We rent out table tennis equipment to clubs, schools and holiday camps, where units are wheeled about daily and handled by children.
We want a floor-standing table tennis ball launcher that one player can practise against.

1. Throw standard balls (40 mm, 2.7 g) at up to 12 m/s, 30 to 80 a minute, with topspin, backspin, sidespin or none.
2. Sweep by itself at least 20° to each side. Elevation must cover 15° down to 35° up, set between drills.
3. Keep the centre of the outlet at least 100 mm above a 760 mm table at every setting.
4. Hold at least 60 balls level with the loading edge, which a child can reach: 600 mm high at most.
5. Fit our van racks: 500 mm wide, 600 mm long, 1.2 m high.
6. Weigh 13.7 kg complete, without the catch net.
7. Carry our catch net (35 N, acting about 1 m up), whose frame slides onto a lipped bracket 30 mm wide. With it fitted, stay upright on a 12° ramp.
8. Stay upright under a 25 N sideways push 800 mm up, also when a wheel meets a sill or cable, and under 50 N on the loading edge.
9. Run from 24 V DC through a mains adapter, using 60 W. The stop control must cut every motor even if the electronics hang.
10. Let the player work the controls from the far end of a 2.74 m table, clamped to tops of 15 to 28 mm or standing on the floor.
11. Stop and show a light when jammed. Our staff must clear a crushed ball and change worn throwing parts with hand tools.
12. We take 4,000 a year, at a factory cost of about $250.

The maker should be an ordinary sports-equipment assembler with machining, presswork and electronics in house, and suppliers for forging, rubber, plastics, castings, extrusions, springs, printing, sheet metal and finishing.

## Design

## What the brief fixes

The loading edge is at 600 mm at most, yet the outlet must be above 860 mm, so the balls have to be lifted. The 25 N push at 800 mm sizes the base. The $250 decides which motions get a motor.

Heights are from the floor, and x runs forward from the ball column's axis.

## Layout choices

| Choice | Taken | Rejected, and why |
|---|---|---|
| Hopper | Low, rim at 530 mm | Above the head: a gravity feed starts over 860 mm, far above the 600 mm limit |
| Lift | A rotor pushes the queue up a tube | Belt or screw lift: a second moving system over half a metre tall |
| Throwing | Two wheels with separate speeds | One wheel and a pad: speed and spin are tied, so there is no spinless ball |
| Sidespin | The head rolls by hand, 90° each way | A third wheel: one more motor, driver and guard |
| Elevation | Hand knob | A motor: the brief only asks for a setting between drills, and the cost aim rules it out |
| Base | Solid iron casting | Thick steel plate: the outline fills only 38% of its 404 × 408 mm rectangle |

## Lifting the balls

A 126 mm rotor with four pockets turns in a 44 mm channel. Its gearmotor gives 60 rpm through 18 and 46 teeth, so 60 × 18/46 × 4 = 94 balls a minute.

About 26 balls stand in the path and weigh 0.7 N. A 1 N spring plunger holds the leading ball back from the wheels. At the 55 mm pocket radius these need 1.7 × 0.055 = 0.09 N m. Friction in the bends comes on top and is to be tested; the drive is rated at 1.1 N m. A sprung pawl stops the queue from rolling back. A coil spring finger stirs the hopper's throat and bends aside from a caught ball.

## Throwing and spin

Wheels of 49 mm at 6,000 rpm give π × 0.049 × 100 = 15.4 m/s at the rim. The 38 mm gap squeezes a 40 mm ball by 2 mm, an estimated 22 N through soft tyres. A ball takes ½ × 0.0027 × 15.4² = 0.32 J, little for two 15 W motors. The motors lie on opposite sides of the barrel, so the head balances about its roll axis and two O-rings hold it by friction.

Each wheel slides on a brass arbor, whose hexagon drives it. The wheel stands in a slot of the barrel, so two screws first free its bracket from the barrel; then the guard's three screws and the wheel's one release it.

## Aiming

**Sweep.** The balls pass up through the pan axis, so a hollow turret with a 43 mm bore runs in two 50 × 65 × 7 bearings. A stepper drives it 4 to 1. A pinion meshed straight with the 72-tooth sector would put the 42 mm motor's centre 45 mm from the axis. Its face would then reach in to 24 mm, where the neck turns with a radius of 41 mm. An idler moves it out to 75 mm. Swinging about 1.1 kg at 0.14 m up to 120°/s in 0.1 s needs 0.022 × 21 = 0.46 N m, plus friction; the drive is rated at 0.9 N m.

**Tilt.** About 0.8 kg at 62 mm gives 0.5 N m. The knob's M6 bolt clamps the joint, and its grip is to be tested. A bent wire coil guides the balls and flexes with the tilt.

## Keeping it upright

The caster stems stand at the tips of the base's wings, 380 mm apart across and 360 mm lengthwise. The base is solid, about 19 mm thick and an estimated 7.7 kg. The centre of mass is then about midway between the stems and 227 mm up. A caster's trail can bring its wheel 17 mm nearer. Without the adapter and control box, which lie beside it, the restoring moment is 14.35 kg × 9.81 × (0.190 − 0.017) = 24.4 N m sideways and 14.35 × 9.81 × (0.180 − 0.017) = 22.9 N m lengthwise. A head swept 25° away from a sideways push takes off 1.1 × 9.81 × 0.14 × sin 25° = 0.6 N m, which leaves 23.8.

- Rolling freely, 25 N on the pan housing, 804 mm up, gives 25 × (0.804 − 0.227) = 14.4 N m. It stays up.
- With wheels blocked, by a sill or by the brakes, 25 × 0.804 = 20.1 N m. It stays up both ways.

The blocked case sets this stance. Stems 328 mm apart at the rear, 148 mm at the front and 301 mm lengthwise would let a sill tip the machine sideways from about 18 N. With the rear casters' foot brakes on, they would hold only 15.8 of the 20.1 N m against a push from the front.

To carry the wide stance at 7.7 kg, the wings are only 44 mm wide and the waist 74 mm. With the whole machine on one wheel, a wing's root bears 141 N × 153 mm / 2,020 mm³ = 10.7 MPa, where even weak grey iron takes 100.

The mast is a 47.6 mm aluminium tube with a 1.9 mm wall. At its turned end, 25 N × 462 mm / 2,650 mm³ = 4.4 MPa. From the deck the load goes through three M5 bolts into a folded steel plate and down to the base; sideways the plastic core shares it.

## Pieces and processes

At 4,000 a year moulds pay, but progressive dies do not, so the flat steel is laser cut.

| Pieces | Material | Process and what it asks |
|---|---|---|
| Base | Cast iron | Sand cast, drilled; 3° draft |
| Core, covers, deck, hopper, pan housing, neck, control box | ABS | Moulded; walls mostly 2.2 to 3 mm, drafted |
| Tilt ring, roll collar, wheel carriers | PA6-GF30 | Moulded; they carry the head's loads |
| Rotor, pawl, turret | Acetal | Moulded; turret's bearing seats turned |
| Gears | Acetal against nylon | Moulded |
| Frame, motor, stepper and wheel plates, stand | Steel DC01, 1.9 mm | Laser cut; frame plate and stand folded |
| Column, inlet tube, rod, conduit, net clip | Aluminium 6063 | Extruded, sawn; three tubes turned at the ends |
| Barrel, muzzle ring | Aluminium 6061 | Turned; barrel also milled |
| Guards, hatch | Clear PC | Moulded |
| Tyres | Natural rubber | Moulded, bonded to ABS wheels |

Motors, bearings, casters, coil guide, sensors, adapter and connectors are bought.

## Leads, stop and jams

Wheel leads climb a slit conduit and hang in loops to the head. Stepper, sensor and lamp leads climb inside the rear rod. The latching start key is wired straight to the motor relay's driver, so releasing it cuts all five motors whatever the controllers do. Overcurrent on a wheel stops wheels and feed after 0.3 s and lights a lamp. An optical sensor follows the rotor. The 5 V lamp has its own connector type, so it cannot go on a 24 V motor header.

## Building and servicing

The core closes round rotor, pawl and nuts. Then come feed drive, frame plate and driver board, base, deck, hopper and tubes. Pan unit and head are built on the bench; the neck halves close round turret, coil and tilt ring. The side covers follow, then the hatch and the badges. A clear hatch, reached through a well in the far cover, opens the channel behind the rotor with two screws.

## Check against the brief

| Need | Verdict |
|---|---|
| 12 m/s | 15.4 m/s at the rim; ball speed to be tested |
| 30 to 80 a minute | Top met, 94; slow end to be tested |
| Spin | Met by wheel speeds and 90° of roll each way |
| Sweep and elevation | Met: ±25° for ±20°, −20° to +40° for −15° to +35° |
| Outlet height | Met: 907 mm at full down-tilt, 147 above the table for 100 |
| 60 balls, edge under 600 mm | Met: 4.4 l × 0.55 / 0.0335 l = 72; edge at 530 mm |
| Rack size | Met: about 489 × 519 mm with casters swung and plugs in, 1,050 mm high at full tilt. The brake pedals stand out 9 mm from their hoods, which leaves 11 mm of the rack's width, 81 of its length and 150 of its height |
| 13.7 kg | Missed: an estimated 15.3 kg, the price of the solid base. At 13.7 kg the base would hold the blocked push by under 5%: will the buyer take the extra? |
| 12° ramp with net | Met by estimate: tips at about 23° lengthwise, and at 24° sideways with the head swept downhill; the clip's grip on the column is to be tested. Its arms meet the 30 mm: 23 + 2 × 3.5. Their lips are 39 mm across, to be tried in the net's frame |
| 25 N push | Met by estimate: with wheels blocked, 20.1 N m against 23.8 sideways at full sweep and 22.9 lengthwise |
| 50 N on the edge | Stability met: 6.0 N m forward against 22.9. Hopper strength to be tested |
| 24 V, 60 W | Not shown yet, despite a limit in the controller. All motors at rating would take 24 × 2.8 = 67 W, so it holds the two wheel motors' average to 1.2 A together. With 0.5 A for the feed at its limit, 0.5 for the stepper, 0.1 for the stirrer and 0.2 for the electronics, that makes 2.5 A, or 60 W. These estimates leave no margin: measure the draw, and lower the wheels' limit if it is over. The short peaks that show a jam pass; the ball speed and rate left are to be tested |
| Stop control | Met by the wired relay |
| Controls | Met: the clamp takes 12 to 32 mm for 15 to 28, and the same bracket props the box on the floor. The run to the far end is about 3.9 m with the mast close to the table's edge, where 4 m of cable would only just do; the 5 m cable leaves 1.1 m for standing further off |
| Jams and wear | Hand tools suffice for a ball crushed between rotor and pawl, and for the wheels; clearing the rest of the path and jam detection are to be tested. A stalled rotor so far only meets its current limit; the controller must use the rotor's sensor to stop the motors and light the lamp |
| $250 | Not costed, and to be priced before release; hand tilt and roll, laser-cut steel, moulded ABS and the iron casting serve it |
| Daily use | Not shown: casters, bonded mast joints and the pawl need life tests |

Still open: the head's lead loops are exposed to children's hands, and the four two-way motor plugs can still be swapped among themselves, so their headers must be keyed apart. Until then, check the feeder before loading balls after a repair. The loops miss the need for safe handling by children: a sleeve along the neck must take them in, and its path and its slack for every sweep, tilt and roll are still to be worked out. Through the open 42 mm muzzle a finger can reach the wheels' nip, 98 − 62 = 36 mm in; a longer muzzle or a finger guard must prevent it.

Not yet in the model below, and needed before release: the sleeve, the muzzle's protection, keyed motor headers, the stop for a stalled rotor, and the buyer's answer on weight, which sets the casting.

design.py (build123d, millimetres) builds the pieces and their assembly, and ends with product, the parts list, where each made piece names the folder of its shop programs. Its other words: bodies: what moves as one, the first standing still; joins: how the copies of a body hold; joints: a tree, each at 0 in the pose drawn; stops: copies that meet at the end of a range; couples: gears, screws, belts and cables; rolls: how it runs on the floor; springs: their two ends; cables: drawn only; order: each copy with the way it comes from, and how far; show: about six seconds of the product at work; comes_out: pulls right out; along: threaded on before the wire is fixed; beside: lies by the product; bends: pressed aside as the other moves; limbs: a latch, tab or flap that bends as part of its piece; carries: the load of its use; yearly: how many are made in a year; spec: the ratings, loads, sizes and flows of such a product; drives: what moves each axis; tools: tool points with their payload. Part 1 of 4:

FILE: design.py
"""Floor-standing two-wheel table tennis robot. The ball column stands on the z axis, and the head fires toward +x."""

from functools import cache
from math import acos, atan2, cos, degrees, dist, pi, radians, sin, tan

from build123d import *


# Mouldings and their screws
WALL, DRAFT, FINE_DRAFT = 2.5, 1.0, 0.6
SMALL_PILOT, SMALL_CLEAR, SMALL_BOSS, SMALL_WELL = 2.3, 3.4, 6.0, 6.2  # for 2.9 tapping screws
LARGE_PILOT, LARGE_CLEAR, LARGE_BOSS, LARGE_WELL = 2.8, 3.9, 7.0, 7.4  # for 3.5 tapping screws
WELL_SEAT, WELL_FLOOR = 3, 4.5  # under a sunk screw's head; in the cabinet's core
SHEET = 1.9
CUT = Mode.SUBTRACT

# Base and casters
BASE_TOP, BASE_RIM, BASE_STEP = 82.1, 63, 2.5
BASE_WELL, BASE_PLATE = 22, 14  # the casting is solid but for a well at each screw: across it, and the iron over it
BASE_HALF = [(249, 204, 18), (205, 204, 18), (205, 37, 66), (-111, 37, 66), (-111, 204, 18), (-155, 204, 18)]
BASE_RELIEF = (-40, 134, 67)  # the skirt is shallower along the waist: from, to, height
CASTERS, CASTER_TURN = [(-133, -190), (-133, 190), (227, -190), (227, 190)], -70  # at the tips of the wings
CASTER_D, CASTER_WIDE, CASTER_TRAIL, CASTER_SEAT = 50, 48, 17, BASE_RIM
BASE_SCREWS, NUT_BAR = [-95, -20, 90, 190], (19.05, 43, 6.35)  # each screw's nut is a bar across both halves of the core

# Cabinet: its pieces are drawn as seen from the side, X forward, Y up and Z out from the middle
REAR, FRONT, BOTTOM, TOP = -136, 236, 84, 298
CABINET = [(REAR, BOTTOM, 9), (FRONT, BOTTOM, 9), (FRONT, TOP, 50), (REAR, TOP, 15)]
CORE_HALF, CORE_WALL = 25, 3
WEB, WEB_BOSS, JOIN_PILOT = CORE_HALF - CORE_WALL, 11, 13
COVER_INSET, STEP_HALF, PANEL_HALF = 0.3, 44, 62
PANEL = [(-120, 103, 10), (263, 103, 62), (173, 280, 12), (-120, 280, 10)]
ROTOR_X, ROTOR_Z = 108, 243
BADGE_D, BADGE_THICK = 46, 2
NEAR_BOSS = [(53.5, 38), (50, PANEL_HALF), (45, 75), (37, 76), (36, 77.5)]  # radius, height
FAR_BOSS = [(37, 58), (35.5, 71), (30.5, 73), (29, 86)]
VENT_AT, VENT_SLOT, VENT_PITCH, VENT_COUNT = (-70, 168), (18.5, 2), (21, 3.9), (3, 24)
LABELS = [((-39, 249), (62, 15)), ((127, 137), (80, 29))]
JOIN_SCREWS = [(-122, 282), (-122, 170), (10, 100), (120, 100), (222, 100), (218, 228), (34, 250)]
PAWL_AT, CLAMPED = (-33, 232), 3  # one more screw clamps the pawl, 3 thick
MAST_BOLTS, MAST_POST, SKIRT = [(-76, 285), (-56, 285), (40, 285)], 10.5, (-88, 52, 275)  # through the core and the deck's two skirts: rear, front, lower edge
WEB_SCREWS = [(-110, 152), (-110, 268), (204, 256), (196, 172), (60, 120)]  # for the frame plate
COVER_SCREWS, COVER_BOSS, COVER_INSERT = [(-96, 114), (-108, 247), (-40, 264), (202, 242), (140, 120)], 9, 8  # from the far cover through to the near one
WINDOW_AT, WINDOW, LEAD_NOTCH_X = (-73, 248), (50, 36), 70  # cable ways
FRAME, FRAME_IN = (-122, 214, 272, 294), CORE_HALF + WALL  # the steel frame plate: rear, front, top, its top under the mast; its inner face
FRAME_OUT, FRAME_FLANGE, FRAME_CORNER, FLANGE_HOLE = FRAME_IN + SHEET, 22, 6, 7
HATCH, HATCH_OPENING, HATCH_SCREWS, HATCH_INSERT = (-23, 60, 161, 233), (55, 222), [(-12, 172), (49, 223)], 6  # over the channel's rear bend, on the far side
FUSE_AT, FUSE_TOWER, FUSE_SEAT, FUSE_HOLE, FUSE_WALL = (80, 148), 20, 70, 12.5, 2
SOCKET_Z, SOCKET, SOCKET_OUT, SOCKET_FLANGE = 119, (38, 48), 6, 2
SOCKET_DEEP = SOCKET_OUT + CORE_WALL + 0.3
MODULAR_AT, MODULAR_HOLE, JACK_AT, SWITCH_AT = (8.5, 9), (14, 16), (0, -11), (-9, 11)  # on the socket panel
DRIVER_AT, DRIVER, DRIVER_HOLES, STANDOFF, BOARD = (-46, 174), (100, 100), (90, 90), 8, 1.6
POWER_PLUG, POWER_PITCH, POWER_ROW = (32, 43), 3.96, 0.5  # JST VH: its middle, its pins' pitch and how far they stand off the middle
DRIVER_PLUGS = {"control": (6, -30, 43), "receiver": (3, -14.5, 43), "upper wheel": (2, 2, 43), "lower wheel": (2, 16, 43), "pan": (4, -39, 32), "home": (3, -26, 32),
                "stirrer": (2, 42, -6), "feed": (2, 42, -19), "index": (3, 41, -32)}  # JST XH: ways and place
LAMP_PLUG, LAMP_PLUG_HIGH = (-15.5, 32), 8  # JST PH, so that the 5 V lamp and a 24 V motor can't change places: its middle and its mated height

# Feeder
CHANNEL, BALL_RING, RISER_BEND = 44, 55, 60
ROTOR_D, ROTOR_WIDE, ROTOR_HUB, POCKETS = 126, 12, 13.6, 4
SHAFT_D, SHAFT_NEAR, SHAFT_FAR, SHAFT_CHAMFER, PIN_D, PIN_LONG = 7.938, 52, -35, 0.5, 3, 16
ROTOR_PIN, GEAR_PIN, INDEX_PIN, INDEX_FACE = 3, -27.7, 42.5, 46.5
CLIP_GROOVES, CLIP_GROOVE_D, CLIP_GROOVE_WIDE = (-32.85, 49.1), 6, 0.75  # for DIN 6799 clips
BUSH_D, BUSH_LONG, BUSH_FLANGE = 12, 12, 2
BUSH_SEAT = ROTOR_HUB + 0.2 + BUSH_FLANGE
MODULE, BACKLASH, PINION_TEETH, FEED_TEETH = 1, 0.15, 18, 46
GEAR_FACE, GEAR_WIDE = 26, 6
MOTOR_Z = ROTOR_Z - MODULE * (PINION_TEETH + FEED_TEETH) / 2 - 0.1  # a tenth apart, for the moulding's scatter
MOTOR_POSTS, MOTOR_PEGS, MOTOR_SEAT, MOTOR_PILOT, PEG_D = [(-31, -4), (31, -4), (0, -32)], [(-31, 5), (31, 5)], 35, 12, 4
MOTOR_SCREWS = [(15.5 * cos(radians(a)), 15.5 * sin(radians(a))) for a in (30, 150, 270)]
INDEX_R, INDEX_WHEEL_D, SENSOR_HOLES, SENSOR_EAR = 30, 63, 19, 3.2
PAWL_EYE, PAWL_LONG, PAWL_LEAN, PAWL_ROOT, PAWL_TIP = 10, 57, 26, 1.8, 1.3

# Deck and tubes
DECK_TOP, DECK_HALF, DECK_REAR = 342, CORE_HALF + WALL, -121
INLET_X, ROD_X, CONDUIT_X, DECK_SCREW_X = ROTOR_X + BALL_RING, -88, -30, 54
TUBE_D, TUBE_WALL, ROD_D, ROD_WALL, CONDUIT_D, CONDUIT_WALL = 47.625, 1.9, 15.875, 1.9, 9.525, 0.9  # stock tubes
TUBE_END, ROD_END, SOCKET_PLAY, TUBE_CHAMFER = 47.2, 15.5, 0.06, 0.5  # their ends are turned to size, tapering from there as the sockets do
CONE_GROOVE, CONE_IN, ROD_NOTCH, CONDUIT_SLIT = (2, 45.8), 7, (3.175, 5), 4.2  # for a set screw's point, that far from the end; for a key; to lay the leads in
TUBE_SEAT, ROD_SEAT, CONDUIT_SEAT, DECK_FOOT, DECK_FEET = 304, 312, 322, 17, (-66, DECK_SCREW_X)
INLET_TOP, ROD_TOP, CONDUIT_TOP = 376, 800, 771
ROD_BOSS, ROD_BOSS_TOP, ROD_BOSS_LOW = 23, 350, 784
STIRRER_BOSS, STIRRER_BOSS_TOP = 28, 362
STIRRER_FOOT, STIRRER_TOP, FINGER_Z = 363, 443, 434
FINGER_D, FINGER_WIRE, FINGER_LONG = 5, 0.9, 88  # a close-wound spring, centred in the shaft
CLIP_Z, CLIP_HIGH, CLIP_NOSE, CLIP_GAP, CLIP_ARM, CLIP_FLOOR = 604, 29, 43, 23, 3.5, 29.5
CLIP_R, CLIP_BORE, CLIP_LANDS, CLIP_SCREWS = 27.2, 49, (-125, 125), (7, 22)  # two set screws pull two lands against the column
BRACKET = [(-94, 598, 3), (-56, 572, 30), (-31, 561, 3), (-29, 583, 3), (-78, 613, 8), (-94, 617, 3)]
BRACKET_DEEP, BRACKET_FLOOR, BRACKET_SCREW_Z, BRACKET_SADDLE, RECEIVER_AT = 16, 3, 606, 1.1, (-44, 579)
RECEIVER, RECEIVER_BOOT = (12, 10, 7), 6

# Hopper: height, rear, front, half width and corner radius, about the throat
BOWL = [(410, -73, 42, 42, 41), (413, -83, 50, 51, 45), (418, -93, 59, 61, 49), (426, -102, 74, 73, 53), (436, -108, 94, 82, 56), (447, -111, 117, 87.5, 58),
        (459, -112.4, 139, 90, 58), (472, -113.2, 152, 91.1, 58), (486, -113.7, 157.5, 91.7, 58), (496, -114, 159, 92.1, 58), (504, -114.2, 159.7, 92.4, 58),
        (510, -114.4, 160.1, 92.6, 58), (515, -114.6, 160.4, 92.8, 58)]
THROAT_FLARE = 16
BOWL_TOP, RIM_OUT, RIM_LOW, RIM_TOP, RIM_LIP, RIM_SCREW_Z, RIM_BAND = 527, 6, 516, 530, 524, 520, 1.9
COLLAR_D, COLLAR_LOW, COLLAR_TOP = 56, 364, 383

# Pan unit
COLUMN_TOP, HOUSING_TOP, COLUMN_COLLAR = 788, 838, 775
COLUMN_SCREW_Z, INLET_SCREW_Z = COLUMN_TOP - CONE_IN, TUBE_SEAT + CONE_IN
CLAMP_NUT, CLAMP_LUG = (26.2, 29.6), 33.5  # the pocket and the lug for a tube's set screw
HOUSING = [(44, -52.4, 43), (44, 52.4, 43), (-111, 25.1, 13), (-111, -25.1, 13)]
LID_TOP, TRAY_TOP, TRAY = 841, 856, (-135, -41.6, 38)  # rear, front, half width
LID_APRON = (-100, 828)  # round the housing's rear end: its front and its lower edge
COVER_FRONT, COVER_STEPS = -43.5, [(-134, 37, 863), (-129, 34, 896), (-106, 30, 922)]  # rear, half width, top
COVER_WALL, COVER_SLOTS, COVER_SLOT, COVER_SLOT_AT = 2.2, 12, (2, 18), (-75, 907)
LAMP_Z = 829
LID_SCREWS, LID_SEAT = [(-48, -24.5), (-48, 24.5), (-99, -14), (-99, 14)], 830
TRAY_SCREWS, TRAY_SEAT = [(-119, -23), (-119, 23)], 880
BEARING, LOWER_BEARING = (50, 65, 7), 794  # 6810
UPPER_BEARING = HOUSING_TOP - BEARING[2]
TURRET_FOOT, TURRET_TOP, TURRET_BORE, TURRET_PEG_Z = 792, 860, 43, 856
PAN_TEETH, IDLER_TEETH, SECTOR_TEETH, PAN_GEAR_Z, PAN_GEAR_WIDE = 72, 30, 14, 818, 8
SECTOR_HALF, PAN_OVERRUN = 180 * (SECTOR_TEETH - 0.5) / PAN_TEETH, 3  # degrees: to the sector's last flank; past the pan's range to a stop
IDLER_X = -MODULE * (PAN_TEETH + IDLER_TEETH) / 2
STEPPER_X = IDLER_X - MODULE * (IDLER_TEETH + PINION_TEETH) / 2
STEPPER_HOLES, STEPPER_PILOT, STEPPER_SHAFT, PAN_RANGE, PAN_STOP = 31, 22, 32, 25, 4  # NEMA 17
STEPPER_PLATE, STEPPER_SEAT, STEPPER_POSTS, STEPPER_PEGS = (46, 66), 848, [(x, y) for x in (-16, 16) for y in (-28, 28)], [(0, -28), (0, 28)]
IDLER_AXLE, IDLER_TOP = 8, 833
VANE_R, VANE_ARC, HOME_ANGLE, HOME_SEAT, HOME_EAR = 33.8, 30, 160, 801.5, 11.2  # the home vane's edge stands in its sensor at the middle of the sweep

# Neck, drawn as seen from the side
RING_R, RING_LOW, RING_TOP, NECK_R, NECK_TOP = 41, 845, 867, 38, 878
NECK_SCREWS = [(-32, TURRET_PEG_Z), (32, TURRET_PEG_Z)]
CHEEK = [(-28, 864, 3), (19, 864), (51, 921, 40), (88, 930), (88, 960), (50, 957, 18)]  # its round heel clears the motor cover at the pan stops
CHEEK_IN, CHEEK_OUT, PIVOT_BOSS, NEAR_PIVOT, FAR_PIVOT = 35, 43, 38, 53, 60
PIVOT_WELL, SPACER_D, SPACER_LONG = 50.3, 8, 15.5  # the far pivot
TRIM, TRIM_THICK, TRIM_PEGS = [(-27, 868, 2.6), (17, 868, 3), (50, 940, 5)], 3.6, [(8, 885), (28, 908)]
PIVOT_X, PIVOT_Z, BARREL_DROP, TILT, TILT_RANGE, STOP_R, STOP_PEG, STOP_RIB = 86, 946, 6, 10, 30, 12, 4.4, 3.2
GUIDE_D, GUIDE_WIRE, GUIDE_BEND, GUIDE_SWEEP, GUIDE_COILS = 47.6, 2.4, 92, 68, 29
GUIDE_SEAT, GUIDE_FLARE, GUIDE_FOOT_Z, GUIDE_HEAD_Z = 47, 52, 863, -8.8  # each end is a flat, wider turn: in a groove of the neck, and clamped in the tilt ring
RETAINER_R, RETAINER_ANGLES = 32.3, (-120, 0, 120)
RETAINER_SCREWS = [(RETAINER_R * cos(radians(a)), RETAINER_R * sin(radians(a))) for a in RETAINER_ANGLES]
KNOB_D, KNOB_FACE, KNOB_FLOOR, DIAL_D, FRICTION_WASHER = 49, 72, 57.1, 43, 1.6

# Head: Z runs along the barrel from the pivot
TILT_R, TILT_HALF, SLEEVE_R, SLEEVE_END, ROLL_COLLAR_END, ROLL_LUG = 38, 12, 32, 26, 35, 10
ROLL, ROLL_RANGE = -12, 90
BARREL_D, BARREL_BORE, BARREL_FLANGE, BARREL_END = 47, 42, (49.6, 7), 96.5
RING_GROOVES, GROOVE_D, GROOVE_WIDE = (13, 20), 45.1, 2
PLUNGER_Z, PLUNGER_SEAT, PLUNGER_LONG = 30.6, 30, 12
MUZZLE_D, MUZZLE_FROM, MUZZLE_END, MUZZLE_PRESS = 50, 86, 98, 0.08
NIP, WHEEL_D, WHEEL_GAP, WHEEL_WIDE, WHEEL_CORE, WHEEL_SLOT = 62, 49, 38, 15, 41, (36, 18, 3.5)
WHEEL_OFF = (WHEEL_D + WHEEL_GAP) / 2
CARRIER_HALF, CARRIER_PAD, CARRIER_BODY, MOTOR_FACE, MOTOR_CUP, MOTOR_END = 23.7, 29, 26.5, 13, 37, 58
CARRIER_SCREWS, CARRIER_THREAD, CARRIER_SEAT, PAD_HALF = (-14.5, 14.5), 2.5, 26, 10  # the barrel's wall is one diameter of thread
PLATE_SCREWS, WHEEL_MOTOR_HOLES = [(-19.3, 16), (19.3, 16), (0, -19.5)], 17  # about the wheel's axis
GUARD_R, GUARD_WALL, GUARD_END, GUARD_PILOT = 32.5, 1.8, -11, 1
GUARD_SCREWS = [(28.6 * cos(radians(a)), 28.6 * sin(radians(a))) for a in (189, 270, 351)]
ARBOR_COLLAR, ARBOR_D, ARBOR_TOP, ARBOR_SHOULDER, ARBOR_END, ARBOR_SCREW_Z, MOTOR_SHAFT = 11, 8, 9.8, 1.5, -5.8, 5.8, 3.175
ARBOR_HEX, HEX_TOP, WHEEL_HUB = 11.112, 8.2, 3.8  # the arbor's hexagon drives the wheel's hub
WHEEL_BOSS, WHEEL_WASHER = 22, (4.3, 15, 1)

# Control box: X across its face, Y up it, Z out of it
BOX, BOX_DEEP, BOX_SEAM, BOX_LEAN, BOX_AT, BOX_TURN = (148, 125), 30, 12, 45, (-303, -235), 4
OVERLAY, OVERLAY_THICK, OVERLAY_CORNER, WINDOW_CORNER = (140, 117), 0.3, 2, 0.8
KEY_D, KEY_HOLE, LAMP_HOLE, START_KEY, START_AT = 7.2, 7.7, 3, (14.5, 8.5), (44, -26.5)
MODE_KEYS = [(15.7 * k, -3) for k in range(-3, 4)]
SPOT_KEYS = [(10.8 * k, -38.5) for k in range(-5, 6)]
ORANGE_KEYS = [(-30, 49.5), (-30, 38), (-30, 18.5), (-54, -24), *SPOT_KEYS]
RED_KEYS = [(10, 49.5), (10, 38)]
DARK_KEYS = [(51, 49.5), (51, 38), (22.5, 23.5), (22.5, 12.5), *MODE_KEYS]
LAMPS = [(-30, 27.5), *[(x, y + 8.5) for x, y in MODE_KEYS], *[(x, y - 8.5) for x, y in SPOT_KEYS]]
DISPLAYS, COUNTER_AT, DIGIT = [(-47, 44), (-7, 44), (34, 44)], (0, 18.5), (9.2, 14.5)
CONTROL_BOARD, CONTROL_HOLES, CONTROL_TOP, CONTROL_PLUG = (139, 116), (129, 106), -7.6, (0, 28.5)
CONTROL_CABLE, BOOT_NECK, BOX_LUGS, BOX_SCREW_SEAT = 5.5, 9, (18, -12), 2
BOX_BOOT_Z = -BOX_SEAM - BOOT_NECK / 2
STAND_WIDE, STAND_Y, STAND_FOOT, STAND_CORNER, STAND_BOSS, STAND_SCREWS = 70, 10, 42, 5, 6.5, [(-22, 36), (22, 36)]
STAND_JAW, THUMB_SCREW_Z, THUMB_SCREW = 32, -21, 30  # its screw is run home while the box stands on the floor
ADAPTER_AT, ADAPTER = (-825, 5), (170, 72, 36)

# Where the side-drawn pieces, the head and the control box lie
SIDE = Plane.XZ.location
ROTOR = SIDE * Pos(ROTOR_X, ROTOR_Z)
PIVOT = SIDE * Pos(PIVOT_X, PIVOT_Z) * Rot(0, 0, TILT)
HEAD = Pos(PIVOT_X, 0, PIVOT_Z) * Rot(0, -TILT, 0) * Pos(0, 0, -BARREL_DROP)
SLEEVE = HEAD * Plane((0, 0, 0), x_dir=(0, 0, 1), z_dir=(1, 0, 0)).location
BARREL = SLEEVE * Rot(0, 0, ROLL)
WHEELS = [HEAD * Pos(NIP, 0, 0) * Rot(ROLL + turn, 0, 0) * SIDE * Pos(0, -WHEEL_OFF) for turn in (180, 0)]  # upper, lower
SOCKETS = Plane((REAR - SOCKET_OUT, 0, SOCKET_Z), x_dir=(0, -1, 0), z_dir=(-1, 0, 0)).location
DRIVER_PLACE = SIDE * Pos(*DRIVER_AT, FRAME_IN + STANDOFF)
HOME = Rot(0, 0, HOME_ANGLE) * Pos(VANE_R, 0, 0)
BOX_HEEL = BOX[1] / 2 - 1.45  # the rounded rear edge that the box stands on
CONTROL = Pos(*BOX_AT) * Rot(0, 0, BOX_TURN) * Rot(BOX_LEAN, 0, 0) * Pos(0, BOX_HEEL, BOX_DEEP)


# ---------------------------------------------------------------- sketches and features

def outline(corners, inset=0.0):
    """A polygon through (x, y) or (x, y, corner radius), drawn in by inset."""
    with BuildSketch() as s:
        Polygon(*[c[:2] for c in corners], align=None)
        for x, y, *radius in corners:
            if radius:
                fillet(s.vertices().sort_by_distance((x, y, 0))[0], radius[0])
        if inset:
            offset(amount=-inset, kind=Kind.INTERSECTION)
    return s.sketch


def rect(x0, x1, y0, y1, radius=0.0):
    with BuildSketch() as s:
        with Locations(((x0 + x1) / 2, (y0 + y1) / 2)):
            RectangleRounded(abs(x1 - x0), abs(y1 - y0), radius) if radius else Rectangle(abs(x1 - x0), abs(y1 - y0))
    return s.sketch


def pad(size, radius=0.0, centre=(0, 0), inset=0.0):
    (x, y), w, h = centre, size[0] / 2 - inset, size[1] / 2 - inset
    return rect(x - w, x + w, y - h, y + h, radius and radius - inset)


def disc(d, centre=(0, 0)):
    with BuildSketch() as s:
        with Locations(centre):
            Circle(d / 2)
    return s.sketch


def d_shape(d, across):
    """A round with one flat, which faces +X."""
    with BuildSketch() as s:
        Circle(d / 2)
        add(rect(across - d / 2, d, -d, d), mode=CUT)
    return s.sketch


def hexagon(across_flats):
    with BuildSketch() as s:
        RegularPolygon(across_flats / 2, 6, major_radius=False)
    return s.sketch


def polar(radius, angle):
    return (radius * cos(radians(angle)), radius * sin(radians(angle)))


def corners_of(size):
    return [(sx * size[0] / 2, sy * size[1] / 2) for sx in (-1, 1) for sy in (-1, 1)]


def gear(teeth, first=0.0, count=None):
    """Involute teeth of 20 degrees, the first at that angle; with count, a sector of so many teeth."""
    pitch_r = MODULE * teeth / 2
    base_r, root_r, tip_r = pitch_r * cos(radians(20)), pitch_r - 1.25 * MODULE, pitch_r + MODULE
    involute = lambda r: degrees(tan(a := acos(min(base_r / r, 1))) - a)
    half = lambda r: degrees((pi * MODULE - BACKLASH) / 4 / pitch_r) + involute(pitch_r) - involute(r)
    radii = (max(base_r, root_r), pitch_r, tip_r)
    with BuildSketch() as s:
        with BuildLine():
            ends = []
            for k in range(count or teeth):
                middle = first + 360 * k / teeth
                for way in (-1, 1):
                    ThreePointArc(*[polar(r, middle + way * half(r)) for r in radii])
                    ends.append(polar(root_r, middle + way * half(root_r)))
                    if base_r > root_r:
                        Line(ends[-1], polar(base_r, middle + way * half(base_r)))
                Line(polar(tip_r, middle - half(tip_r)), polar(tip_r, middle + half(tip_r)))
            for a, b in zip(ends[1::2], ends[2::2]):
                Line(a, b)
            Polyline(ends[-1], (0, 0), ends[0]) if count else Line(ends[-1], ends[0])
        make_face()
    return s.sketch


def block(sketch, root, tip, lean=DRAFT, edge=0.0):
    """A sketch extruded from root to tip, its walls leaning in by lean, the tip's edge rounded."""
    way = (0, 0, 1 if tip > root else -1)
    with BuildPart() as p:
        extrude(sketch.moved(Pos(0, 0, root)), abs(tip - root), dir=way)
        if lean:
            draft([f for f in p.faces() if abs(f.normal_at().Z) < 0.5], Plane((0, 0, root), z_dir=way), lean)
        if edge:
            fillet(p.edges().filter_by_position(Axis.Z, tip - 0.01, tip + 0.01), edge)
    return p.part


def rise(sketch, root, tip, lean=DRAFT, edge=0.0, mode=Mode.ADD):
    add(block(sketch, root, tip, lean, edge), mode=mode)


def posts(points, d, root, tip, lean=FINE_DRAFT, mode=Mode.ADD):
    """Drafted round bosses, d across at the tip."""
    with Locations(*[Plane((x, y, root), z_dir=(0, 0, tip - root)) for x, y in points]):
        high, stand = abs(tip - root), (Align.CENTER, Align.CENTER, Align.MIN)
        if lean:
            Cone(d / 2 + high * tan(radians(lean)), d / 2, high, align=stand, mode=mode)
        else:
            Cylinder(d / 2, high, align=stand, mode=mode)


def wells(points, d, mouth, floor, lean=FINE_DRAFT):
    """Drafted round holes, d across at the floor."""
    posts(points, d, mouth, floor, lean, CUT)


def holes(points, d, start, end):
    posts(points, d, start, end, 0, CUT)


def pilots(points, d, mouth, floor):
    """Drafted holes for tapping screws, d across half way down."""
    wells(points, d - lean_over(abs(floor - mouth), FINE_DRAFT), mouth, floor)


def rounds(d, start, end, points=((0, 0),)):
    posts(points, d, start, end, 0)


def locating_pegs(points, root, seat):
    """Two pegs for a plate; the second is relieved along the line between them, so that it only clocks."""
    posts(points, PEG_D, root, seat)
    with Locations(Plane((*points[0], 0), x_dir=Vector(points[1]) - Vector(points[0]), z_dir=(0, 0, 1))):
        for apart, along in ((0, PEG_D), (dist(*points), PEG_D - 1)):
            with Locations((apart, 0)), BuildPart():
                spun([(0, seat), (PEG_D / 2 - 0.02, seat), (PEG_D / 2 - 0.02, seat + SHEET), (PEG_D / 2 - 0.6, seat + SHEET + 1), (0, seat + SHEET + 1)])
                rise(pad((along, PEG_D)), seat, seat + SHEET + 1, 0, mode=Mode.INTERSECT)


def round_body(profile):
    """A profile of (radius, z) or (radius, z, corner radius), revolved about Z."""
    with BuildPart() as p:
        revolve(outline(profile).moved(SIDE), Axis.Z)
    return p.part


def spun(profile, mode=Mode.ADD):
    add(round_body(profile), mode=mode)


def drill(listed):
    """Jig-drilled holes: at, along, d and depth; a tapped one stands at its major diameter."""
    stand = (Align.CENTER, Align.CENTER, Align.MIN)
    for hole in listed:
        with Locations(Plane(hole["at"], z_dir=hole["along"])):
            Cylinder(hole.get("tap", hole.get("ream", hole["d"])) / 2, hole["depth"], align=stand, mode=CUT)
            if "countersink" in hole:
                Cone(hole["countersink"] / 2, 0, hole["countersink"] / 2, align=stand, mode=CUT)


def hole(at, along, d, depth, **more):
    return {"at": list(at), "along": list(along), "d": d, "depth": depth, **more}


def tapped(size, at, along, depth):
    return hole(at, along, {2.5: 2.05, 3: 2.5}[size], depth + 1, tap=size, tap_depth=depth)


def lean_over(length, lean=DRAFT):
    return length * tan(radians(lean))


def place(point, way):
    """For a screw: its seat, and the way that its head faces."""
    return Plane(point, z_dir=way).location


UP, DOWN, NEAR, FAR = (0, 0, 1), (0, 0, -1), (0, -1, 0), (0, 1, 0)
CENTRE = [(0, 0)]


# ---------------------------------------------------------------- base and cabinet

BASE_HOLES = [*[hole((x, y, CASTER_SEAT), UP, 6.8, 14, tap=8, tap_depth=11.5) for x, y in CASTERS],  # M8 caster stems
              *[hole((x, 0, BASE_TOP - BASE_PLATE), UP, 6.6, BASE_PLATE + 2, countersink=13.5) for x in BASE_SCREWS]]


def make_base(drilled=True):
    plan = BASE_HALF + [(x, -y, r) for x, y, r in reversed(BASE_HALF)]
    under = BASE_TOP - BASE_PLATE
    with BuildPart() as p:
        rise(outline(plan), under, BASE_TOP - BASE_STEP, 3, edge=4.5)
        rise(outline(plan), under, BASE_RIM, 3)
        rise(outline(plan, 6.5), under, BASE_TOP, 3, edge=1.8)
        for x in BASE_SCREWS:
            rise(disc(BASE_WELL, (x, 0)), BASE_RIM, under, 3, edge=3, mode=CUT)
        start, end, high = BASE_RELIEF
        extrude(outline([(start - 8, BASE_RIM - 1), (end + 8, BASE_RIM - 1), (end, high), (start, high)]).moved(SIDE), 60, both=True, mode=CUT)
        if drilled:
            drill(BASE_HOLES)
    return p.part


def ball_channel(half, top):
    """Down from the inlet, round the rotor, and up into the column."""
    low = ROTOR_Z - BALL_RING
    return outline([(INLET_X + half, top), (INLET_X - half, top), (INLET_X - half, low + half, BALL_RING - half), (half, low + half, RISER_BEND - half), (half, top),
                    (-half, top), (-half, low - half, RISER_BEND + half), (INLET_X + half, low - half, BALL_RING + half)])


def nut_pocket(x, wall, way, thread, size):
    """Half of a pocket that traps a square nut or a bar against the inside of a wall; way is +1 above that wall."""
    wide, long, high = size
    rise(rect(x - wide / 2 - 2.4, x + wide / 2 + 2.4, wall - way, wall + way * (high + 2.9)), WEB, 0, FINE_DRAFT)
    rise(rect(x - wide / 2 - 0.3, x + wide / 2 + 0.3, wall, wall + way * (high + 0.7)), 0, WEB, FINE_DRAFT, mode=CUT)
    if long < WEB:
        rise(rect(x - 1, x + 1, wall - way, wall + way * (high + 1.5)), WEB, long / 2 + 0.3, FINE_DRAFT)
    drill([hole((x, wall - way * 4, 0), (0, way, 0), thread + 0.6, high + 9)])


NUT_BAR_HOLES = [hole((0, 0, -NUT_BAR[2] / 2), UP, 5, NUT_BAR[2] + 5, tap=6, tap_depth=NUT_BAR[2] + 2.5)]
DECK_NUT = (7, 7, 3.2)  # DIN 557 M4


def make_nut_bar():
    with BuildPart() as p:
        Box(*NUT_BAR)
        drill(NUT_BAR_HOLES)
    return p.part


def hatch_opening(inset=0.0):
    """The stretch of the channel between the rotor and the pawl."""
    with BuildSketch() as s:
        add(ball_channel(CHANNEL / 2 - 0.3 - inset, TOP))
        add(rect(REAR, HATCH_OPENING[0] - inset, BOTTOM, HATCH_OPENING[1] - inset), mode=Mode.INTERSECT)
        fillet([v for v in s.vertices() if v.X > HATCH_OPENING[0] - inset - 0.01 or v.Y > HATCH_OPENING[1] - inset - 0.01], 5 - inset)
    return s.sketch


def core_body():
    return block(outline(CABINET), 0, CORE_HALF, FINE_DRAFT, edge=1.5)


def core_half(near):
    rotor, pawl, half = [(ROTOR_X, ROTOR_Z)], [PAWL_AT], CHANNEL / 2
    with BuildPart() as p:
        add(core_body())
        rise(outline(CABINET, CORE_WALL), 0, WEB, FINE_DRAFT, mode=CUT)
        # The ball channel, and the gaps in its walls for the rotor, the pawl and grit
        rise(ball_channel(half + 2.4, TOP - 1), WEB, 0, FINE_DRAFT)
        rise(ball_channel(half, TOP + 5), 0, WEB, FINE_DRAFT, mode=CUT)
        wells(rotor, ROTOR_D + 4, 0, ROTOR_WIDE / 2 + 1.5)
        rise(rect(-half - 4, -half + 3, PAWL_AT[1] + 10, TOP - 14), 0, CLAMPED / 2 + 0.5, 0, mode=CUT)
        rise(pad((30, 8), centre=(ROTOR_X - 22, ROTOR_Z - BALL_RING - half)), 0, 2, 0, mode=CUT)
        posts(rotor, BUSH_D + 5, WEB, BUSH_SEAT)
        holes(rotor, BUSH_D - 0.04, BUSH_SEAT, CORE_HALF)
        # Nuts for the base and the deck
        for x in BASE_SCREWS:
            nut_pocket(x, BOTTOM + CORE_WALL, 1, 6, NUT_BAR)
        nut_pocket(DECK_SCREW_X, TOP - CORE_WALL, -1, 4, DECK_NUT)
        # Cable ways, and the socket panel's seat
        rise(rect(ROD_X - 10, CONDUIT_X + 4, TOP - 5, TOP + 1), 0, 9, mode=CUT)
        rise(pad(WINDOW, 8, WINDOW_AT), WEB, CORE_HALF, 0, mode=CUT)
        rise(pad((6, SOCKET[1] + 0.8), centre=(REAR + 1.5, SOCKET_Z)), 0, SOCKET[0] / 2 + 0.2, FINE_DRAFT, mode=CUT)
        for way in (-1, 1):
            rise(pad((2.2, 4), centre=(REAR + 6.6, SOCKET_Z + way * (SOCKET[1] / 2 + 0.5))), WEB, 8, FINE_DRAFT)
        # Tubes that guide the mast's bolts and the covers' screws across the core, and bear their pull
        for points, outside, bore in ((MAST_BOLTS, MAST_POST, 5.2), (COVER_SCREWS, 8.5, 4.5)):
            posts(points, outside, WEB, 0)
            wells(points, bore, CORE_HALF, 0)
        if near:
            # Screw bosses, pads for the frame plate, and a notch that the stirrer's lead is laid in
            posts(JOIN_SCREWS, LARGE_BOSS, WEB, -1.5)
            posts(pawl, LARGE_BOSS, WEB, CLAMPED / 2)
            pilots(JOIN_SCREWS + pawl, LARGE_PILOT, -1.5, JOIN_PILOT)
            wells(JOIN_SCREWS + pawl, LARGE_CLEAR, CORE_HALF, JOIN_PILOT)
            for points, boss, pilot in ((WEB_SCREWS, LARGE_BOSS, LARGE_PILOT), (INDEX_SCREWS, SMALL_BOSS, SMALL_PILOT)):
                posts(points, boss, WEB, WEB_BOSS)
                posts(points, boss + 1, CORE_HALF, FRAME_IN)
                pilots(points, pilot, FRAME_IN, WEB_BOSS)
            rise(rect(LEAD_NOTCH_X - 3, LEAD_NOTCH_X + 3, TOP - 12, TOP + 1), CORE_HALF, WEB, 0, mode=CUT)
        else:
            # Screw wells, the motor plate's posts and pegs, and the hatch's opening and bosses
            posts(JOIN_SCREWS, LARGE_WELL + 4, WEB, 0)
            posts(pawl, LARGE_WELL + 4, WEB, CLAMPED / 2)
            holes(JOIN_SCREWS, LARGE_BOSS + 0.3, 0, 1.5)
            wells(JOIN_SCREWS + pawl, LARGE_WELL, CORE_HALF, WELL_FLOOR)
            holes(JOIN_SCREWS + pawl, LARGE_CLEAR, 0, WELL_FLOOR)
            with Locations((ROTOR_X, MOTOR_Z)):
                posts(MOTOR_POSTS, LARGE_BOSS, CORE_HALF, MOTOR_SEAT)
                for (x, y), (_, post_y) in zip(MOTOR_PEGS, MOTOR_POSTS):
                    rise(rect(x - 1, x + 1, post_y, y), CORE_HALF, MOTOR_SEAT, FINE_DRAFT)
                pilots(MOTOR_POSTS, LARGE_PILOT, MOTOR_SEAT, WEB)
                locating_pegs(MOTOR_PEGS, CORE_HALF, MOTOR_SEAT)
            rise(hatch_opening(), WEB, CORE_HALF, 0, mode=CUT)
            posts(HATCH_SCREWS, 9, WEB, CORE_HALF - HATCH_INSERT - 4.5)
            holes(HATCH_SCREWS, 5, CORE_HALF, CORE_HALF - HATCH_INSERT - 2)
            # A tower that carries the fuse holder out through the cover
            posts([FUSE_AT], FUSE_TOWER, CORE_HALF, FUSE_SEAT)
            wells([FUSE_AT], FUSE_TOWER - 2 * FUSE_WALL, WEB, FUSE_SEAT - FUSE_WALL)
            holes([FUSE_AT], FUSE_HOLE, FUSE_SEAT - FUSE_WALL, FUSE_SEAT)
            mirror(about=Plane.XY, mode=Mode.REPLACE)
    return p.part


def make_near_core():
    return core_half(True)


def make_far_core():
    return core_half(False)


def hatch_plan(inset=0.0):
    rear, front, low, high = HATCH
    return rect(rear + inset, front - inset, low + inset, high - inset, 6 - inset)


def make_hatch():
    """A clear lid, dished to lie flush with the channel's wall: a crushed ball is seen through it, and taken out behind it."""
    face = CORE_HALF + WALL
    with BuildPart() as p:
        rise(hatch_plan(), CORE_HALF, face, 1.5)
        rise(hatch_opening(0.3), CORE_HALF, WEB, 5)
        rise(hatch_opening(0.3 + WALL), face, WEB + WALL, 5, mode=CUT)
        rise(pad((24, 2), centre=(18, 200)), WEB + WALL, face + 9, edge=0.6)  # a rib to lift it by
        holes(HATCH_SCREWS, 4.5, CORE_HALF, face)
        mirror(about=Plane.XY, mode=Mode.REPLACE)
    return p.part


def cover_body():
    return block(outline(CABINET, COVER_INSET), CORE_HALF, STEP_HALF, 1.5, edge=7)


def side_cover(near):
    boss, boss_at = (NEAR_BOSS, (ROTOR_X, ROTOR_Z)) if near else (FAR_BOSS, (ROTOR_X, MOTOR_Z))
    face, ring = boss[-1][1], BADGE_D / 2 + 0.2
    on_step = [(x, y) for x, y in COVER_SCREWS if x > INLET_X + 30]
    on_panel = [s for s in COVER_SCREWS if s not in on_step]
    with BuildPart() as p:
        add(cover_body())
        rise(outline(PANEL), STEP_HALF - 1, PANEL_HALF, 5, edge=6)
        with Locations(boss_at):
            spun([(0, boss[0][1]), *boss, (ring + 4.5, face), (ring + 3.5, face + 1.5, 1), (ring + 0.6, face + 1.5, 0.6), (ring, face - 0.5), (0, face - 0.5)])
        rise(outline(CABINET, COVER_INSET + WALL), CORE_HALF, STEP_HALF - WALL, 1.5, edge=7 - WALL, mode=CUT)
        rise(outline(PANEL, WALL - 0.3), STEP_HALF - 4, PANEL_HALF - WALL, 5, edge=6 - WALL, mode=CUT)
        inside = [(boss[0][0] - WALL, boss[0][1] - 2), (boss[1][0] - WALL, boss[1][1] - 1), (boss[2][0] - 2.2, boss[2][1] - WALL), (boss[3][0] - WALL, boss[3][1] - 2.7), (ring + 2, face - 2.7)]
        with Locations(boss_at):
            spun([(0, inside[0][1]), *inside, (0, inside[-1][1])], CUT)
        with Locations((*VENT_AT, PANEL_HALF)), GridLocations(*VENT_PITCH, *VENT_COUNT):
            Box(*VENT_SLOT, 3 * WALL, mode=CUT)
        rise(rect(SKIRT[0] - 0.5, SKIRT[1] + 0.5, TOP - 5, TOP + 1), CORE_HALF, DECK_HALF + 0.3, 0, mode=CUT)  # for the deck's skirt
        if near:
            for centre, size in LABELS:
                rise(pad(size, 1, centre), PANEL_HALF, PANEL_HALF - 0.3, 0, mode=CUT)
            # A gap for the frame plate's bend, and bosses with inserts, which that plate's holes locate
            rise(rect(FRAME[0] - 1, FRAME[1] + 1, BOTTOM - 1, BOTTOM + 5), CORE_HALF, FRAME_OUT + 0.3, 0, mode=CUT)
            for points, roof in ((on_step, STEP_HALF - WALL), (on_panel, PANEL_HALF - WALL)):
                posts(points, COVER_BOSS, roof, CORE_HALF)
                wells(points, 4.3, CORE_HALF, roof - 0.5)
            holes(COVER_SCREWS, 5, CORE_HALF, CORE_HALF + COVER_INSERT)
        else:
            holes([FUSE_AT], FUSE_TOWER + 1.2, PANEL_HALF - WALL, PANEL_HALF)
            # Screws sunk in wells, and a well down to the hatch
            for points, roof in ((on_step, STEP_HALF - WALL), (on_panel, PANEL_HALF - WALL)):
                posts(points, LARGE_WELL + 4.4, roof, CORE_HALF)
                wells(points, LARGE_WELL + 0.4, roof + WALL, CORE_HALF + WELL_SEAT)
            holes(COVER_SCREWS, 4.5, CORE_HALF, CORE_HALF + WELL_SEAT)
            rise(hatch_plan(-4), PANEL_HALF - WALL, CORE_HALF)
            rise(hatch_plan(-2), PANEL_HALF, CORE_HALF, mode=CUT)
            mirror(about=Plane.XY, mode=Mode.REPLACE)
    return p.part


def make_near_cover():
    return side_cover(True)


def make_far_cover():
    return side_cover(False)


def make_badge():
    with BuildPart() as p:
        rise(disc(BADGE_D), 0, BADGE_THICK, 3, edge=0.8)
    return p.part


def make_socket_panel():
    back = -SOCKET_DEEP - SOCKET_FLANGE
    with BuildPart() as p:
        rise(pad(SOCKET, 4), -SOCKET_DEEP, 0, edge=1.5)
        rise(pad((SOCKET[0] + 0.2, SOCKET[1] + 2 * SOCKET_FLANGE), 2), back, -SOCKET_DEEP, 0)
        rise(pad(SOCKET, 4, inset=2), back, -WALL, mode=CUT)
        rise(pad(MODULAR_HOLE, centre=MODULAR_AT), 0, -WALL, 0, mode=CUT)  # snap-in modular socket
        rise(d_shape(8.1, 7.6).moved(Pos(JACK_AT)), 0, -WALL, 0, mode=CUT)  # DC jack, M8 with a flat
        rise(pad((12.8, 19.1), centre=SWITCH_AT), 0, -WALL, 0, mode=CUT)  # snap-in rocker switch
    return p.part


FRAME_STANDOFFS = [(DRIVER_AT[0] + x, DRIVER_AT[1] + y) for x, y in corners_of(DRIVER_HOLES)]
INDEX_SCREWS = [(ROTOR_X - INDEX_R + way * SENSOR_HOLES / 2, ROTOR_Z) for way in (-1, 1)]
FRAME_HOLES = [(WEB_SCREWS, 4.2), (COVER_SCREWS, COVER_BOSS + 0.8), (INDEX_SCREWS, SMALL_CLEAR), ([(ROTOR_X, ROTOR_Z)], 16)]
FRAME_DRILLED = [hole((x, y, FRAME_OUT), DOWN, d, 4) for points, d in ((FRAME_STANDOFFS, 4.2), (MAST_BOLTS, 6.4)) for x, y in points]  # for clinched standoffs and nuts


def frame_window():
    return pad(WINDOW, 8, WINDOW_AT, -1)


def frame_plan(low):
    """The upright part, from low up; it rises to the mast's bolts."""
    rear, front, top, crown = FRAME
    shoulder, crest = SKIRT[1] + 2, crown - top
    return outline([(rear, low), (front, low), *[(x, y, FRAME_CORNER) for x, y in ((front, top), (shoulder + crest, top), (shoulder, crown), (rear + crest, crown), (rear, top))]])


def make_frame_plate():
    rear, front, top, crown = FRAME
    under, upright = BOTTOM - SHEET, BOTTOM + 2 * SHEET
    with BuildPart() as p:
        with BuildSketch(Plane.ZY.offset(-front)):
            add(outline([(-FRAME_FLANGE, under), (FRAME_OUT, under, 2 * SHEET), (FRAME_OUT, upright), (FRAME_IN, upright), (FRAME_IN, BOTTOM, SHEET), (-FRAME_FLANGE, BOTTOM)]))
        extrude(amount=front - rear)
        rise(frame_plan(upright), FRAME_IN, FRAME_OUT, 0)
        for points, d in FRAME_HOLES:
            holes(points, d, FRAME_IN, FRAME_OUT)
        rise(frame_window(), FRAME_IN, FRAME_OUT, 0, mode=CUT)
        drill(FRAME_DRILLED + [hole((x, under, 0), (0, 1, 0), FLANGE_HOLE, SHEET) for x in BASE_SCREWS])
    return p.part


def make_driver_board():
    with BuildPart() as p:
        rise(pad(DRIVER), 0, BOARD, 0)
        holes(corners_of(DRIVER_HOLES), 3.2, 0, BOARD)
        holes([(POWER_PLUG[0] + way * POWER_PITCH / 2, POWER_PLUG[1] + POWER_ROW) for way in (-1, 1)], 1.7, 0, BOARD)
    return p.part

# ---------------------------------------------------------------- feeder

def rotor_outline(inset=0.0):
    with BuildSketch() as s:
        Circle(ROTOR_D / 2 - inset)
        with PolarLocations(BALL_RING, POCKETS):
            Circle(CHANNEL / 2 + inset, mode=CUT)
        fillet(s.vertices(), 4 - inset)
    return s.sketch


def pin_hub(root, tip, floor):
    """A hub with a slot for the shaft's cross pin, open toward tip."""
    posts(CENTRE, 13, root, tip)
    rise(pad((PIN_LONG + 5, PIN_D + 4.6), 3), root, tip, FINE_DRAFT)
    rise(pad((PIN_LONG + 0.8, PIN_D + 0.06 + 2 * lean_over(abs(tip - floor), FINE_DRAFT))), tip, floor, FINE_DRAFT, mode=CUT)


def make_feed_rotor():
    with BuildPart() as p:
        for way in (-1, 1):
            rise(rotor_outline(), 0, way * ROTOR_WIDE / 2)
            rise(rotor_outline(WALL), way * ROTOR_WIDE / 2, way * 1.5, mode=CUT)
        posts(CENTRE, 13, 0, -ROTOR_HUB)
        pin_hub(0, ROTOR_HUB, ROTOR_PIN - PIN_D / 2)
        for way in (-1, 1):
            wells(CENTRE, 8, way * ROTOR_HUB, 0)
    return p.part


# The rotor's pin is pressed in; the two outside the core slide in, and their hubs' slots keep them
SHAFT_PINS = [hole((SHAFT_D / 2, 0, z), (-1, 0, 0), 2.8, SHAFT_D + 2, ream=PIN_D + fit) for z, fit in ((ROTOR_PIN, -0.02), (GEAR_PIN, 0.03), (INDEX_PIN, 0.03))]


def make_rotor_shaft():
    with BuildPart() as p:
        rounds(SHAFT_D, SHAFT_FAR, SHAFT_NEAR)
        chamfer(p.edges().filter_by(GeomType.CIRCLE), SHAFT_CHAMFER)
        for z in CLIP_GROOVES:
            revolve(rect(CLIP_GROOVE_D / 2, SHAFT_D, z, z + CLIP_GROOVE_WIDE).moved(SIDE), Axis.Z, mode=CUT)
        drill(SHAFT_PINS)
    return p.part


def make_feed_gear():
    with BuildPart() as p:
        extrude(gear(FEED_TEETH, -90), GEAR_WIDE)
        wells(CENTRE, MODULE * FEED_TEETH - 7.5, GEAR_WIDE, 2.8)
        pin_hub(2.8, GEAR_WIDE, GEAR_FACE + GEAR_WIDE + GEAR_PIN - PIN_D / 2)
        holes(CENTRE, 8, 0, GEAR_WIDE)
    return p.part


def pinion(wide, shaft):
    """Pressed on a motor's D-shaft."""
    with BuildPart() as p:
        extrude(gear(PINION_TEETH, 180 / PINION_TEETH), wide)
        wells(CENTRE, 12.2, wide, 3)
        posts(CENTRE, shaft + 3, 3, wide)
        rise(d_shape(shaft - 0.04, shaft - 0.54), 0, wide, 0, mode=CUT)
    return p.part


def make_feed_pinion():
    return pinion(GEAR_WIDE + 0.5, 6)


MOTOR_PLATE = [(-39, 21, 4), (-39, -12, 4), (-9, -40, 4), (9, -40, 4), (39, -12, 4), (39, 21, 4)]
MOTOR_PLATE_HOLES = [(MOTOR_SCREWS, 3.4), (MOTOR_POSTS, LARGE_CLEAR)]
MOTOR_PLATE_REAMED = [hole((x, y, SHEET), DOWN, d - 0.2, SHEET + 2, ream=d + 0.03) for points, d in ((CENTRE, MOTOR_PILOT), (MOTOR_PEGS, PEG_D)) for x, y in points]  # they set the gears' distance


def make_motor_plate():
    with BuildPart() as p:
        extrude(outline(MOTOR_PLATE), SHEET)
        for points, d in MOTOR_PLATE_HOLES:
            holes(points, d, 0, SHEET)
        drill(MOTOR_PLATE_REAMED)
    return p.part


def make_pawl():
    """The balls bend its finger aside on their way up, and rest on its end; its tail bears on the channel's wall."""
    root, tip = PAWL_ROOT / 2, PAWL_TIP / 2
    with BuildPart() as p:
        rounds(PAWL_EYE, -CLAMPED / 2, CLAMPED / 2)
        with Locations(Rot(0, 0, -PAWL_LEAN)):
            rise(outline([(-3, 3), (3, 3), (root, 7, 6), (tip, PAWL_LONG, 0.5), (-tip, PAWL_LONG, 0.5), (-root, 7, 6)]), -CLAMPED / 2, CLAMPED / 2, 0)
        rise(outline([(0, -3), (10.6, -15.5, 1), (13.6, -13.5, 1), (3.4, -1)]), -CLAMPED / 2, CLAMPED / 2, 0)
        holes(CENTRE, LARGE_CLEAR, -CLAMPED / 2, CLAMPED / 2)
    return p.part


def make_index_wheel():
    """One vane for each pocket passes the slotted sensor."""
    with BuildPart() as p:
        rounds(INDEX_WHEEL_D, 0, WALL)
        with PolarLocations(INDEX_R - 0.3, POCKETS, 45):
            rise(pad((1.8, 10)), 0, -10.5)
        pin_hub(0, -6, INDEX_PIN + PIN_D / 2 - INDEX_FACE)
        wells(CENTRE, 8.05, -6, WALL)
    return p.part


# ---------------------------------------------------------------- deck, tubes, hopper

DECK_HOLES = [*[hole((x, way * DECK_HALF, z), (0, -way, 0), 5.2, 4) for x, z in MAST_BOLTS for way in (-1, 1)], hole((INLET_X, CLAMP_LUG, INLET_SCREW_Z), NEAR, 4.3, 11)]
STIRRER_SCREWS = [(ROTOR_X + way * 7.5, 0) for way in (-1, 1)]


def tapered(end_d, length):
    """The diameter at the end of a tube that is turned over that length."""
    return end_d - 2 * lean_over(length, FINE_DRAFT)


def tube_socket(x, end_d, mouth, floor):
    """Six ribs meet a tube's tapered end over its whole length, and set it upright; the mouth has a lead-in."""
    way, least = 1 if mouth > floor else -1, tapered(end_d, abs(mouth - floor))
    with Locations((x, 0)):
        wells(CENTRE, least + 0.4, mouth, floor)
        with PolarLocations(end_d / 2 + 0.1, 6, 30):
            rise(pad((2, 2.4)), floor, mouth, FINE_DRAFT)
        wells(CENTRE, least + SOCKET_PLAY, mouth, floor)
        wells(CENTRE, end_d + SOCKET_PLAY, mouth, mouth - way, 30)


def clamp_lug(x, root, tip, foot, screw_z):
    """On a socket's far side, with a pocket, open at its foot, for the nut of a tube's set screw."""
    rise(rect(x - 6.2, x + 6.2, CLAMP_NUT[0] - 1, CLAMP_LUG), root, tip, FINE_DRAFT)
    rise(rect(x - 3.7, x + 3.7, CLAMP_NUT[0] - 0.15, CLAMP_NUT[1]), foot, screw_z + 4.2, FINE_DRAFT, mode=CUT)


def deck_plan(inset=0.0):
    with BuildSketch() as s:
        with Locations(((DECK_REAR + INLET_X + DECK_HALF) / 2, 0)):
            SlotOverall(INLET_X + DECK_HALF - DECK_REAR - 2 * inset, 2 * (DECK_HALF - inset))
    return s.sketch


def make_deck(drilled=True):
    roof, tubes, rod, conduit, stirrer, screw = DECK_TOP - WALL, [(0, 0), (INLET_X, 0)], [(ROD_X, 0)], [(CONDUIT_X, 0)], [(ROTOR_X, 0)], [(DECK_SCREW_X, 0)]
    with BuildPart() as p:
        rise(deck_plan(), TOP, DECK_TOP, FINE_DRAFT, edge=1.5)
        rise(deck_plan(WALL), TOP, roof, FINE_DRAFT, mode=CUT)
        rise(disc(ROD_BOSS, rod[0]), DECK_TOP, ROD_BOSS_TOP, edge=1)
        rise(disc(STIRRER_BOSS, stirrer[0]), DECK_TOP, STIRRER_BOSS_TOP, edge=1.5)
        # Two skirts straddle the core, where the mast's bolts pinch them
        for way in (-1, 1):
            rise(rect(*SKIRT[:2], way * CORE_HALF, way * DECK_HALF), TOP, SKIRT[2], FINE_DRAFT)
        # Column, rod and conduit are bonded into sockets with shoulders; the hopper's tube is held by a set screw
        posts(tubes, TUBE_D + 4, roof, TUBE_SEAT - WALL)
        for rear, front in ((-12, 12), (INLET_X - 12, INLET_X)):
            rise(rect(rear, front, 1.2 - DECK_HALF, DECK_HALF - 1.2), roof, TUBE_SEAT - WALL, FINE_DRAFT)
        clamp_lug(INLET_X, TOP, INLET_SCREW_Z + 7, TOP, INLET_SCREW_Z)
        posts(rod, ROD_D + 4, roof, ROD_SEAT - WALL)
        posts(conduit, CONDUIT_D + 4, roof, CONDUIT_SEAT - WALL)
        posts(screw, 12, roof, TOP)
        for x, y in tubes:
            tube_socket(x, TUBE_END, DECK_TOP, TUBE_SEAT)
        holes(tubes, CHANNEL, TUBE_SEAT - WALL, TUBE_SEAT)
        tube_socket(ROD_X, ROD_END, ROD_BOSS_TOP, ROD_SEAT)
        holes(rod, ROD_D - 2 * ROD_WALL, ROD_SEAT, ROD_SEAT - WALL)
        wells(conduit, CONDUIT_D + 0.2, DECK_TOP, CONDUIT_SEAT)
        rise(pad((4.8, 8.8), 0.8, conduit[0]), CONDUIT_SEAT, CONDUIT_SEAT - WALL, 0, mode=CUT)  # it passes the leads' plugs
        # Keys that clock the rod by its notch and the conduit by its slit
        rise(pad((ROD_NOTCH[0] - 0.1, 2.4), centre=(ROD_X, ROD_END / 2 - 0.5)), ROD_SEAT, ROD_SEAT + 3, 3)
        rise(pad((2.4, CONDUIT_SLIT - 0.3), centre=(CONDUIT_X + CONDUIT_D / 2 - 0.4, 0)), CONDUIT_SEAT, CONDUIT_SEAT + 3, 3)
        wells(screw, 7.4, DECK_TOP, TOP + 3)
        holes(screw, 4.5, TOP, TOP + 3)
        # Feet that stand on the cabinet's drafted top
        for x in DECK_FEET:
            for way in (-1, 1):
                rise(rect(x - 1.2, x + 1.2, way * DECK_FOOT, way * (DECK_HALF - 1.5)), roof, TOP, FINE_DRAFT)
                rise(rect(x - 0.7, x + 0.7, way * (DECK_FOOT + 1), way * (CORE_HALF - 1.5)), TOP, TOP - lean_over(DECK_FOOT + 2, FINE_DRAFT), 0)
        # The stirrer's gearmotor stands in its boss
        wells(stirrer, STIRRER_BOSS - 6, roof, STIRRER_BOSS_TOP - WALL)
        holes(stirrer, 7.2, DECK_TOP, STIRRER_BOSS_TOP)
        holes(STIRRER_SCREWS, 2.8, DECK_TOP, STIRRER_BOSS_TOP)
        if drilled:
            drill(DECK_HOLES)
    return p.part


# Tubes: diameter, wall and turned diameter; foot and top; the lengths turned at each; grooves for a set screw's point
TUBES = {"column": (TUBE_D, TUBE_WALL, TUBE_END, TUBE_SEAT, COLUMN_TOP, (DECK_TOP - TUBE_SEAT, COLUMN_TOP - COLUMN_COLLAR), [COLUMN_SCREW_Z - TUBE_SEAT]),
         "inlet": (TUBE_D, TUBE_WALL, TUBE_END, TUBE_SEAT, INLET_TOP, (DECK_TOP - TUBE_SEAT, INLET_TOP - COLLAR_LOW), [INLET_SCREW_Z - TUBE_SEAT]),
         "rod": (ROD_D, ROD_WALL, ROD_END, ROD_SEAT, ROD_TOP, (ROD_BOSS_TOP - ROD_SEAT, ROD_TOP - ROD_BOSS_LOW), [])}
TUBE_RUNOUT = 0.5  # the turned length passes its socket's mouth by this much
ROD_HOLES = [tapped(2.5, (0, ROD_D / 2, BRACKET_SCREW_Z - ROD_SEAT), NEAR, ROD_WALL + 1.5)]  # for the bracket's screw


def tube(name):
    d, wall, end_d, foot, top, (low, high), grooves = TUBES[name]
    long, r, edge, (wide, groove_d) = top - foot, d / 2, TUBE_CHAMFER, CONE_GROOVE
    ends = [[(r - wall, 0), (tapered(end_d, turned) / 2 - edge, 0), (tapered(end_d, turned - edge) / 2, edge), (tapered(end_d, -TUBE_RUNOUT) / 2, turned + TUBE_RUNOUT), (r, turned + TUBE_RUNOUT)]
            for turned in (low, high)]
    with BuildPart() as p:
        spun([*ends[0], *[(radius, long - z) for radius, z in reversed(ends[1])]])
        for z in grooves:
            revolve(rect(groove_d / 2, r, z - wide / 2, z + wide / 2).moved(SIDE), Axis.Z, mode=CUT)
    return p.part


def make_column():
    return tube("column")


def make_inlet_tube():
    return tube("inlet")


def make_rear_rod():
    wide, deep = ROD_NOTCH
    with BuildPart() as p:
        add(tube("rod"))
        with BuildSketch(Plane.XZ):
            SlotOverall(2 * deep, wide, rotation=90)
        extrude(amount=-ROD_D, mode=CUT)
        drill(ROD_HOLES)
    return p.part


def conduit_section():
    """Its slit faces the column."""
    with BuildSketch() as s:
        Circle(CONDUIT_D / 2)
        Circle(CONDUIT_D / 2 - CONDUIT_WALL, mode=CUT)
        add(rect(0, CONDUIT_D, -CONDUIT_SLIT / 2, CONDUIT_SLIT / 2), mode=CUT)
        fillet([v for v in s.vertices() if v.X > 0], 0.3)
    return s.sketch


def make_conduit():
    with BuildPart() as p:
        extrude(conduit_section(), CONDUIT_TOP - CONDUIT_SEAT)
    return p.part


CLIP_OUT = CLIP_GAP / 2 + CLIP_ARM
CLIP_HOLES = [hole((CLIP_FLOOR, 0, z), (-1, 0, 0), 3.3, 9, tap=4, tap_depth=7.5) for z in CLIP_SCREWS]


def clip_section():
    """Round the column and the conduit, with room for their scatter; the net's frame slides onto the lipped arms."""
    with BuildSketch() as s:
        Circle(CLIP_R)
        add(rect(CONDUIT_X - 7.8, 0, -7.8, 7.8, 7))
        add(rect(0, CLIP_NOSE, -CLIP_OUT, CLIP_OUT))
        add(rect(CLIP_NOSE - 3.5, CLIP_NOSE, -CLIP_OUT - 4.5, CLIP_OUT + 4.5, 1.2))
        add(rect(CLIP_FLOOR - 3, CLIP_FLOOR, -CLIP_OUT - 3, CLIP_OUT + 3, 1.2))
        Circle(CLIP_BORE / 2, mode=CUT)
        add(disc(CONDUIT_D + 1.2, (CONDUIT_X, 0)), mode=CUT)
        add(rect(CONDUIT_X, 0, -3.5, 3.5), mode=CUT)
        add(rect(CLIP_FLOOR, CLIP_NOSE + 3, -CLIP_GAP / 2, CLIP_GAP / 2, 2), mode=CUT)
        fillet([v for v in s.vertices() if abs(abs(v.Y) - CLIP_OUT) < 0.01 or abs(abs(v.Y) - 7.8) < 0.01 and v.X > CONDUIT_X], 1)
        for angle in CLIP_LANDS:
            add(rect(TUBE_D / 2 + 0.01, CLIP_R - 1, -3, 3, 0.5).moved(Rot(0, 0, angle)))
    return s.sketch


def make_net_clip():
    with BuildPart() as p:
        extrude(clip_section(), CLIP_HIGH)
        drill(CLIP_HOLES)
    return p.part


def bracket_body():
    return block(outline(BRACKET), -BRACKET_DEEP, 0, edge=1)
